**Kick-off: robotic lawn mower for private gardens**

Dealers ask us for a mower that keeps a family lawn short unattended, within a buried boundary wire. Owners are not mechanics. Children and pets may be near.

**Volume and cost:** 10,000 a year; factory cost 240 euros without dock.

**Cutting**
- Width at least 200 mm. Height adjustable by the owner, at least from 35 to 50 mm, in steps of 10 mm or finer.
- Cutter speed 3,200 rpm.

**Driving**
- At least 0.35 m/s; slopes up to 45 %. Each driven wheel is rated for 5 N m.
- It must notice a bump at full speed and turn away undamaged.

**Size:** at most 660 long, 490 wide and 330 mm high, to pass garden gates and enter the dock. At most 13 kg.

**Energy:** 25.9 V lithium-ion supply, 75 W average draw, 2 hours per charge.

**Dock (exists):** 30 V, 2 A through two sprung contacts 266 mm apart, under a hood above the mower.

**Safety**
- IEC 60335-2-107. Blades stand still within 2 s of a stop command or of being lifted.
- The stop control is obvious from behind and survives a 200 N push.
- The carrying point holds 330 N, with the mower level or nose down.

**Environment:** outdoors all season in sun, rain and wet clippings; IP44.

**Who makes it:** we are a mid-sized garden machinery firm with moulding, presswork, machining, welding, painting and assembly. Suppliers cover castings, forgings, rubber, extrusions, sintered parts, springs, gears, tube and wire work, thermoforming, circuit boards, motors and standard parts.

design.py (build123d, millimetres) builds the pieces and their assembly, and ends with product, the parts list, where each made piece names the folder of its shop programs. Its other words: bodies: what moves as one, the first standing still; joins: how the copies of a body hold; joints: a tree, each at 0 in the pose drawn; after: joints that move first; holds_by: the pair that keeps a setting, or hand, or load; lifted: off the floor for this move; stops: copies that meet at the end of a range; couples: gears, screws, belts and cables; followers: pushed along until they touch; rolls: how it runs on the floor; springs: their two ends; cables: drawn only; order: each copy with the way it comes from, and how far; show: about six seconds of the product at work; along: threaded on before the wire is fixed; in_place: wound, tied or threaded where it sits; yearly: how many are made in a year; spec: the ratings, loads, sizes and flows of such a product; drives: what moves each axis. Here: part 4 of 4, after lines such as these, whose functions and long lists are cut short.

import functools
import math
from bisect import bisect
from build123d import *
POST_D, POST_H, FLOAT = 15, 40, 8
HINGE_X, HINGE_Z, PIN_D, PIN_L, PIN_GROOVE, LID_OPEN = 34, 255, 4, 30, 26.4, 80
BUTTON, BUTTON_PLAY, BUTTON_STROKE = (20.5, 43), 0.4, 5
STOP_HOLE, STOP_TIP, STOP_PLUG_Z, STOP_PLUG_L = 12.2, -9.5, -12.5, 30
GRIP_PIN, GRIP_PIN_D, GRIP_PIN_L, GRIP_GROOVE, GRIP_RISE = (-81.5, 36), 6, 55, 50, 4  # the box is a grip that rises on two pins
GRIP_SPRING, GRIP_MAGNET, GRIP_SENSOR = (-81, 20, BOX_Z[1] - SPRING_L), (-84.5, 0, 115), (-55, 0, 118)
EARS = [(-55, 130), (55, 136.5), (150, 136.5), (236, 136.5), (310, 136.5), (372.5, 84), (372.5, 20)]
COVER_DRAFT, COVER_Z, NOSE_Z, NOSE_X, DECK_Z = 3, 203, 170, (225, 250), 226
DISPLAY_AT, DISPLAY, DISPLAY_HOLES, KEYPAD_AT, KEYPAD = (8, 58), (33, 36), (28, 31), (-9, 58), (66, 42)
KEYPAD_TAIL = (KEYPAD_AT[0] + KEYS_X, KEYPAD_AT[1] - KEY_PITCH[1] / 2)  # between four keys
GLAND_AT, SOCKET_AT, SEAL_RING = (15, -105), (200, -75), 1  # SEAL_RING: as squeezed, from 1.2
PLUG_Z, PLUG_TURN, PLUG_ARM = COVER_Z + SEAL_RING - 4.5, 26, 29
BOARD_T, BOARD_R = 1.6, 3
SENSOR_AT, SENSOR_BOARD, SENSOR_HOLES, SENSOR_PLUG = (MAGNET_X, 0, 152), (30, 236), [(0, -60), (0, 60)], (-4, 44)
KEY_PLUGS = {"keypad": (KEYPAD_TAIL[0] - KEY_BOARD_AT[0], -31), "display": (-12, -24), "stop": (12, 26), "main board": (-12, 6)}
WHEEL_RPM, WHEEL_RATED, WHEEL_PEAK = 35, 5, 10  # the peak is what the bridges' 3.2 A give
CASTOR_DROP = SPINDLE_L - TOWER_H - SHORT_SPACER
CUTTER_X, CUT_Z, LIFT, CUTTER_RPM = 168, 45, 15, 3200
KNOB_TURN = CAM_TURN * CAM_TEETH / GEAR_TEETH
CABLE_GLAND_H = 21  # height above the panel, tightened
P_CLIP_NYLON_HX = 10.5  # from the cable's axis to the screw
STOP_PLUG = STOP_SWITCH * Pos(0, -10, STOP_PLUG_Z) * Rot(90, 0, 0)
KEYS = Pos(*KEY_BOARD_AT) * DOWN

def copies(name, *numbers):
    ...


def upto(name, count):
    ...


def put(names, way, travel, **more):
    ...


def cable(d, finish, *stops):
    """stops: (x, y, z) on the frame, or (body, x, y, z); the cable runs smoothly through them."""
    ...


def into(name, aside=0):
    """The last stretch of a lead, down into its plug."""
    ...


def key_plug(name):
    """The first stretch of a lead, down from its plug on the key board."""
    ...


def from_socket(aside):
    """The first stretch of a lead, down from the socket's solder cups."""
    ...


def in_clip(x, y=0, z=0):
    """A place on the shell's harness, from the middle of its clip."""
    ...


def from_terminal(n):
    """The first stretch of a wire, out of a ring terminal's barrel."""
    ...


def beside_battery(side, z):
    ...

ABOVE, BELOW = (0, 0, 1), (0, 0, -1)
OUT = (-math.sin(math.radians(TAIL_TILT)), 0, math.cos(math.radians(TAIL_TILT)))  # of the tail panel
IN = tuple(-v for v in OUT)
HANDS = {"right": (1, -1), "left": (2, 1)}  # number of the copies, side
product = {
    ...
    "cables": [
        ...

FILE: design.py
        cable(4, "black rubber", *(tuple((STOP_PLUG * Pos(0, 0, STOP_PLUG_L + z)).position) for z in (0, 10)), (-79, -80, 198), (-62, -106, 208), (-42, -124, 213), (-20, -128, 226), (-3, -120, 240), (10, -109.5, 239.5),
              *((*GLAND_AT, COVER_Z + z) for z in (CABLE_GLAND_H + 4, CABLE_GLAND_H, -7, -10)), (14.5, -98, 180), (10, -80, 178), (0, -50, 184), (-11, -32, 192), *key_plug("stop")[::-1]),
        cable(4, "white rubber", *key_plug("main board"), (-41, 0, 191), (-46, 20, 184), (-47, 60, 184), (-40, 88, 184), (-22, 95, 182), (-12, 76, 180), (-22, 54, 176), (-43, 37, 168), *into("panel")),
        cable(2.5, "grey rubber", *((GRIP_SENSOR[0] - 9, 0, GRIP_SENSOR[2] + z) for z in (5, 36)), (-55.5, 0, 163), *into("grip")),
        # the shell's harness: a loop long enough to reach the plug under the lifted shell, the clip, then four cores
        cable(5, "black rubber", *((SOCKET_AT[0], SOCKET_AT[1] + PLUG_ARM + y, PLUG_Z + PLUG_TURN) for y in (0, 14)), (185, 10, 226), (150, 42, 229), (115, 28, 234), (108, -8, 240),
              ("shell", 135, -24, 246), ("shell", 165, -2, 254), *(in_clip(x) for x in (-12, 0, 14))),
        *(cable(1.6, finish, *from_terminal(n), ("shell", 178, s * 118, 243), ("shell", 187, s * 90, 244), ("shell", 222, P_CLIP_NYLON_HX + s * 38, 249), in_clip(30, s * 13, -4), in_clip(22, s * 2, 0.6), in_clip(14, s * 0.9, 0.9))
          for n, s, finish in ((0, -1, "red rubber"), (1, 1, "black rubber"))),
        *(cable(1.6, "blue rubber", *from_terminal(n), ("shell", 344, 23 + 4 * s, 207), ("shell", 326, 28 + 2 * s, 207), ("shell", 300, 24 + 1.2 * s, 219), in_clip(45, 4 + s, -17), in_clip(24, s, -4), in_clip(14, s * 0.9, -0.9)) for n, s in ((2, -1), (3, 1))),
        cable(3.5, "red rubber", *from_socket(-2), (188, -85, 164), (160, -105, 155), *beside_battery(-1, 153), (30, -108, 166), (18, -84, 173), *into("charge")),
        cable(3.5, "blue rubber", *from_socket(2), (214, -60, 160), (226, 0, 152), (208, 62, 150), (150, 104, 151), *beside_battery(1, 152), (28, 104, 167), (15, 84, 172), *into("rain")),
        cable(4, "grey rubber", (SENSOR_AT[0] + SENSOR_PLUG[0], SENSOR_PLUG[1], SENSOR_AT[2] + BOARD_T + 2.2), (312, SENSOR_PLUG[1], 156), (280, 60, 148), (235, 95, 136), *beside_battery(1, 138), (15, 108, 152), (-5, 84, 168), *into("sensors")),
        cable(2.5, "grey rubber", (DISPLAY_AT[0] + DISPLAY[0] / 2 - 4, DISPLAY_AT[1], DECK_Z - 14), (20.5, 58, 207), (12, 55, 196), (-15, 43, 192), (-34, 29, 194), *key_plug("display")[::-1]),
        cable(0.4, "clear", *((*KEYPAD_TAIL, DECK_Z - z) for z in (0, 8)), *(tuple((KEYS * Pos(KEY_PLUGS["keypad"][0], KEY_PLUGS["keypad"][1] - y, BOARD_T + 1)).position) for y in (15, 4))),
    ],
    "order": [
        {"put": ["Tub-1"]},
        *({"group": f"castor wheel {n}", "steps": [
            {"put": [f"Castor wheel-{n}"]},
            put([f"Castor bearing {r} ring-{2 * n + 3}" for r in ("inner", "outer")], (0, s, 0), 15), put(f"Long spacer-{n + 2}", (0, -s, 0), 25),
            put([f"Castor bearing {r} ring-{2 * n + 4}" for r in ("inner", "outer")], (0, -s, 0), 15)]} for n, s in HANDS.values()),
        {"group": "front axle", "steps": [
            {"put": ["Castor beam-1"]},
            *(put([f"Castor bearing {r} ring-{n}" for r in ("inner", "outer")], BELOW, 15) for n in (1, 3)), put(upto("Long spacer", 2), ABOVE, 30),
            *(put([f"Castor bearing {r} ring-{n}" for r in ("inner", "outer")], ABOVE, 15) for n in (2, 4)),
            put(upto("Short spacer", 2), ABOVE, 20), put(upto("Castor spindle", 2), ABOVE, 60), put(upto("Thrust washer", 2), BELOW, 20), put(upto("Castor fork", 2), BELOW, 20), put(upto("Spindle nut", 2), BELOW, 60),
            put(upto("Castor magnet", 2), ABOVE, 15), put(upto("Magnet cap", 2), ABOVE, 20),
            *(put(f"@castor wheel {n}", BELOW, 60) for n in (1, 2)), put(copies("Short spacer", 3, 4, 5, 6), BELOW, 50),
            *(put(f"Castor bolt-{n}", (0, s, 0), 50) for n, s in HANDS.values()), *(put(f"Castor nut-{n}", (0, -s, 0), 20) for n, s in HANDS.values())]},
        put("@front axle", BELOW, 60), put(upto("Beam screw", 4), BELOW, 30),
        put("Bellows-1", ABOVE, 80), put("Drum-1", ABOVE, 50), put(upto("Drum screw", 4), ABOVE, 40),
        put("Height cam-1", ABOVE, 70), put("Motor cup-1", ABOVE, 130), put("Motor O-ring-1", ABOVE, 125), put(["Cutter motor-1", "Cutter motor shaft-1"], ABOVE, 150), put("Cutter key-1", (1, 0, 0), 8),
        put("Motor plate-1", BELOW, 40), put(upto("Cutter motor screw", 4), BELOW, 40), put("Blade guard-1", BELOW, 60), put(upto("Guard washer", 4), BELOW, 35), put(upto("Guard screw", 4), BELOW, 40),
        put("Disc hub-1", BELOW, 40), put("Hub washer-1", BELOW, 20), put("Hub screw-1", BELOW, 25),
        {"group": "disc", "steps": [{"put": ["Blade disc-1"]}, put(upto("Blade insert", 3), BELOW, 15), put(upto("Blade", 3), BELOW, 10), put(upto("Blade screw", 3), BELOW, 20)]},
        put("@disc", BELOW, 40), put(upto("Disc screw", 3), BELOW, 25),
        *(step for n, s in HANDS.values() for step in (
            {"group": f"drive {n}", "steps": [
                {"put": [f"Motor carrier-{n}"]}, put(f"Axle seal-{n}", (0, -s, 0), 35), put([f"Axle bearing {r} ring-{n}" for r in ("inner", "outer")], (0, -s, 0), 30), put([f"Carrier O-ring-{n}", f"Gearbox O-ring-{n}"], (0, -s, 0), 15),
                put([f"Gear motor-{n}", f"Gear motor shaft-{n}"], (0, -s, 0), 65), put(copies("Gearbox screw", *range(4 * n - 3, 4 * n + 1)), (0, s, 0), 35), put(f"Wheel key-{n}", (-s, 0, 0), 10)]},
            put(f"@drive {n}", (0, s, 0), 135), put(copies("Carrier screw", *range(4 * n - 3, 4 * n + 1)), (0, s, 0), 30))),
        {"group": "grip", "steps": [{"put": ["Rear box-1"]}, put("Grip magnet-1", BELOW, 30), put("Grip spring-1", ABOVE, 30)]},
        put("@grip", (-1, 0, 0), 30), put(upto("Grip pin", 2), ABOVE, 60), put(upto("Grip clip", 2), (-1, 0, 0), 12), put("Grip sensor-1", ABOVE, 45), put("Board screw-6", ABOVE, 45),
        put("Battery-1", ABOVE, 90), put(upto("Battery pad", 2), ABOVE, 20), put(["Main board-1", "Sensor board-1"], ABOVE, 40), put(upto("Board screw", 5), ABOVE, 25),
        {"group": "vent", "steps": [{"put": ["Vent-1"]}, put("Vent O-ring-1", BELOW, 10)]},
        {"group": "cover", "steps": [
            {"put": ["Cover-1"]}, put(upto("Post insert", 2), ABOVE, 15), put("Chassis seal-1", BELOW, 15), put("Display-1", BELOW, 80), put(upto("Display screw", 4), BELOW, 30),
            put("Keypad-1", ABOVE, 40), put(["Main switch gasket-1", "Socket seal-1"], ABOVE, 10), put(["Main switch-1", "Main switch rocker-1"], ABOVE, 45), put("@vent", ABOVE, 20),
            put(["Cable gland-1", "Gland seal-1", "Gland dome nut-1"], ABOVE, 30), put("Shell socket-1", ABOVE, 30), put(["Gland nut-1", "Socket nut-1"], BELOW, 60),
            put("Height gear-1", BELOW, 90), put("Knob O-ring-1", ABOVE, 15), put("Height knob-1", ABOVE, 40), put("Knob screw-1", BELOW, 80),
            put("Idler-1", BELOW, 45), put("Idler washer-1", BELOW, 40), put("Idler screw-1", BELOW, 45), put("Key board-1", BELOW, 75), put(copies("Board screw", 7, 8), BELOW, 75)]},
        # the gears are timed as the cover goes on: the cam stands in its lowest notch, and the knob against its low stop
        put("@cover", ABOVE, 70), put(upto("Cover screw", 2 * len(EARS) + 2), ABOVE, 25),
        {"group": "bracket", "steps": [{"put": ["Button bracket-1"]}, put(["Stop switch-1", "Stop switch plunger-1"], IN, 25), put("Stop switch nut-1", OUT, 25)]},
        {"group": "tail", "steps": [{"put": ["Tail panel-1"]}, put("Stop button-1", IN, 35), put(upto("Button spring", 2), IN, 35), put("@bracket", IN, 35), put(upto("Panel screw", 4), IN, 20)]},
        put("@tail", ABOVE, 80), put(upto("Bracket screw", 2), ABOVE, 25), put("Stop plug-1", (0, -1, 0), 15),
        {"group": "lid", "steps": [{"put": ["Lid-1"]}, put("Lid magnet-1", BELOW, 15)]},
        put("Lid spring-1", ABOVE, 20), {"put": ["@lid"], "path": [[BUTTON_STROKE * v for v in OUT], [0, 0, 50]]},
        *(put(f"Hinge pin-{n}", (0, s, 0), 50) for n, s in HANDS.values()), put(upto("Hinge clip", 2), (-1, 0, 0), 10),
        *(step for n, s in HANDS.values() for step in (
            {"group": f"wheel {n}", "steps": [{"put": [f"Wheel-{n}"]}, {"put": [f"Tyre-{n}"], "in_place": "poured"}]},
            put(f"Drive hub-{n}", (0, s, 0), 30), put(f"Set screw-{n}", ABOVE, 10), put(f"@wheel {n}", (0, s, 0), 40), put(f"Wheel screw-{n}", (0, s, 0), 25))),
        *(put([f"Shell post {part}-{n}" for part in ("foot", "rubber", "head")], ABOVE, 20) for n in (1, 2)),
        {"group": "shell", "steps": [
            {"put": ["Shell-1"]}, put(["Bump magnet-1", *copies("Post insert", 3, 4)], BELOW, 20), *(put([f"Shell post {part}-{n}" for part in ("foot", "rubber", "head")], BELOW, 20) for n in (3, 4)),
            put([*upto("Charging rail", 2), *upto("Rain pin", 2)], ABOVE, 40), *(put(upto(name, n), BELOW, 20) for name, n in (("Rail O-ring", 4), ("Rail washer", 4), ("Rail nut", 2), ("Ring terminal", 4), ("Terminal nut", 6))),
            put("Bump buffer-1", BELOW, 20), put("Harness clip-1", BELOW, 20), put("Clip screw-1", BELOW, 20)]},
        put("Shell plug-1", ABOVE, 20), put("@shell", ABOVE, 230), put(upto("Post screw", 2), ABOVE, 30), put(copies("Post screw", 3, 4), BELOW, 30),
    ],
    "show": [
        {"move": {"roll": 250, "cutter": -1440}, "seconds": 2, "steady": True},
        {"move": {"shell float": -FLOAT}, "seconds": 0.2},
        {"move": {"shell float": 0, "roll": 100, "cutter": -2160, "left swivel": 180, "right swivel": 180}, "seconds": 1.2},
        {"move": {"stop button": BUTTON_STROKE}, "seconds": 0.3},
        {"move": {"lid": LID_OPEN}, "seconds": 0.8},
        {"move": {"height knob": KNOB_TURN}, "seconds": 1},
        {"move": {"lid": 0}, "seconds": 0.6},
        {"move": {"stop button": 0}, "seconds": 0.2},
        {"move": {"grip": GRIP_RISE, "left castor drop": -CASTOR_DROP, "right castor drop": -CASTOR_DROP}, "seconds": 0.5},
    ],
    "spec": {
        "grams": 11300,
        "size": [595, 441, 291], "volts": 25.9, "watts": 75, "run_hours": 2, "ip": 44, "use": "outdoor", "rpm": CUTTER_RPM,
        "loads": [*({"on": "Rear box-1", "newtons": 330, "way": way} for way in ([0, 0, 1], [-1, 0, 0])),  # three times the weight, level and nose down
                  {"on": "Stop button-1", "newtons": 200, "way": list(IN)}, *({"joint": f"{hand} wheel", "newton_metres": WHEEL_RATED} for hand in HANDS)],
    },
}
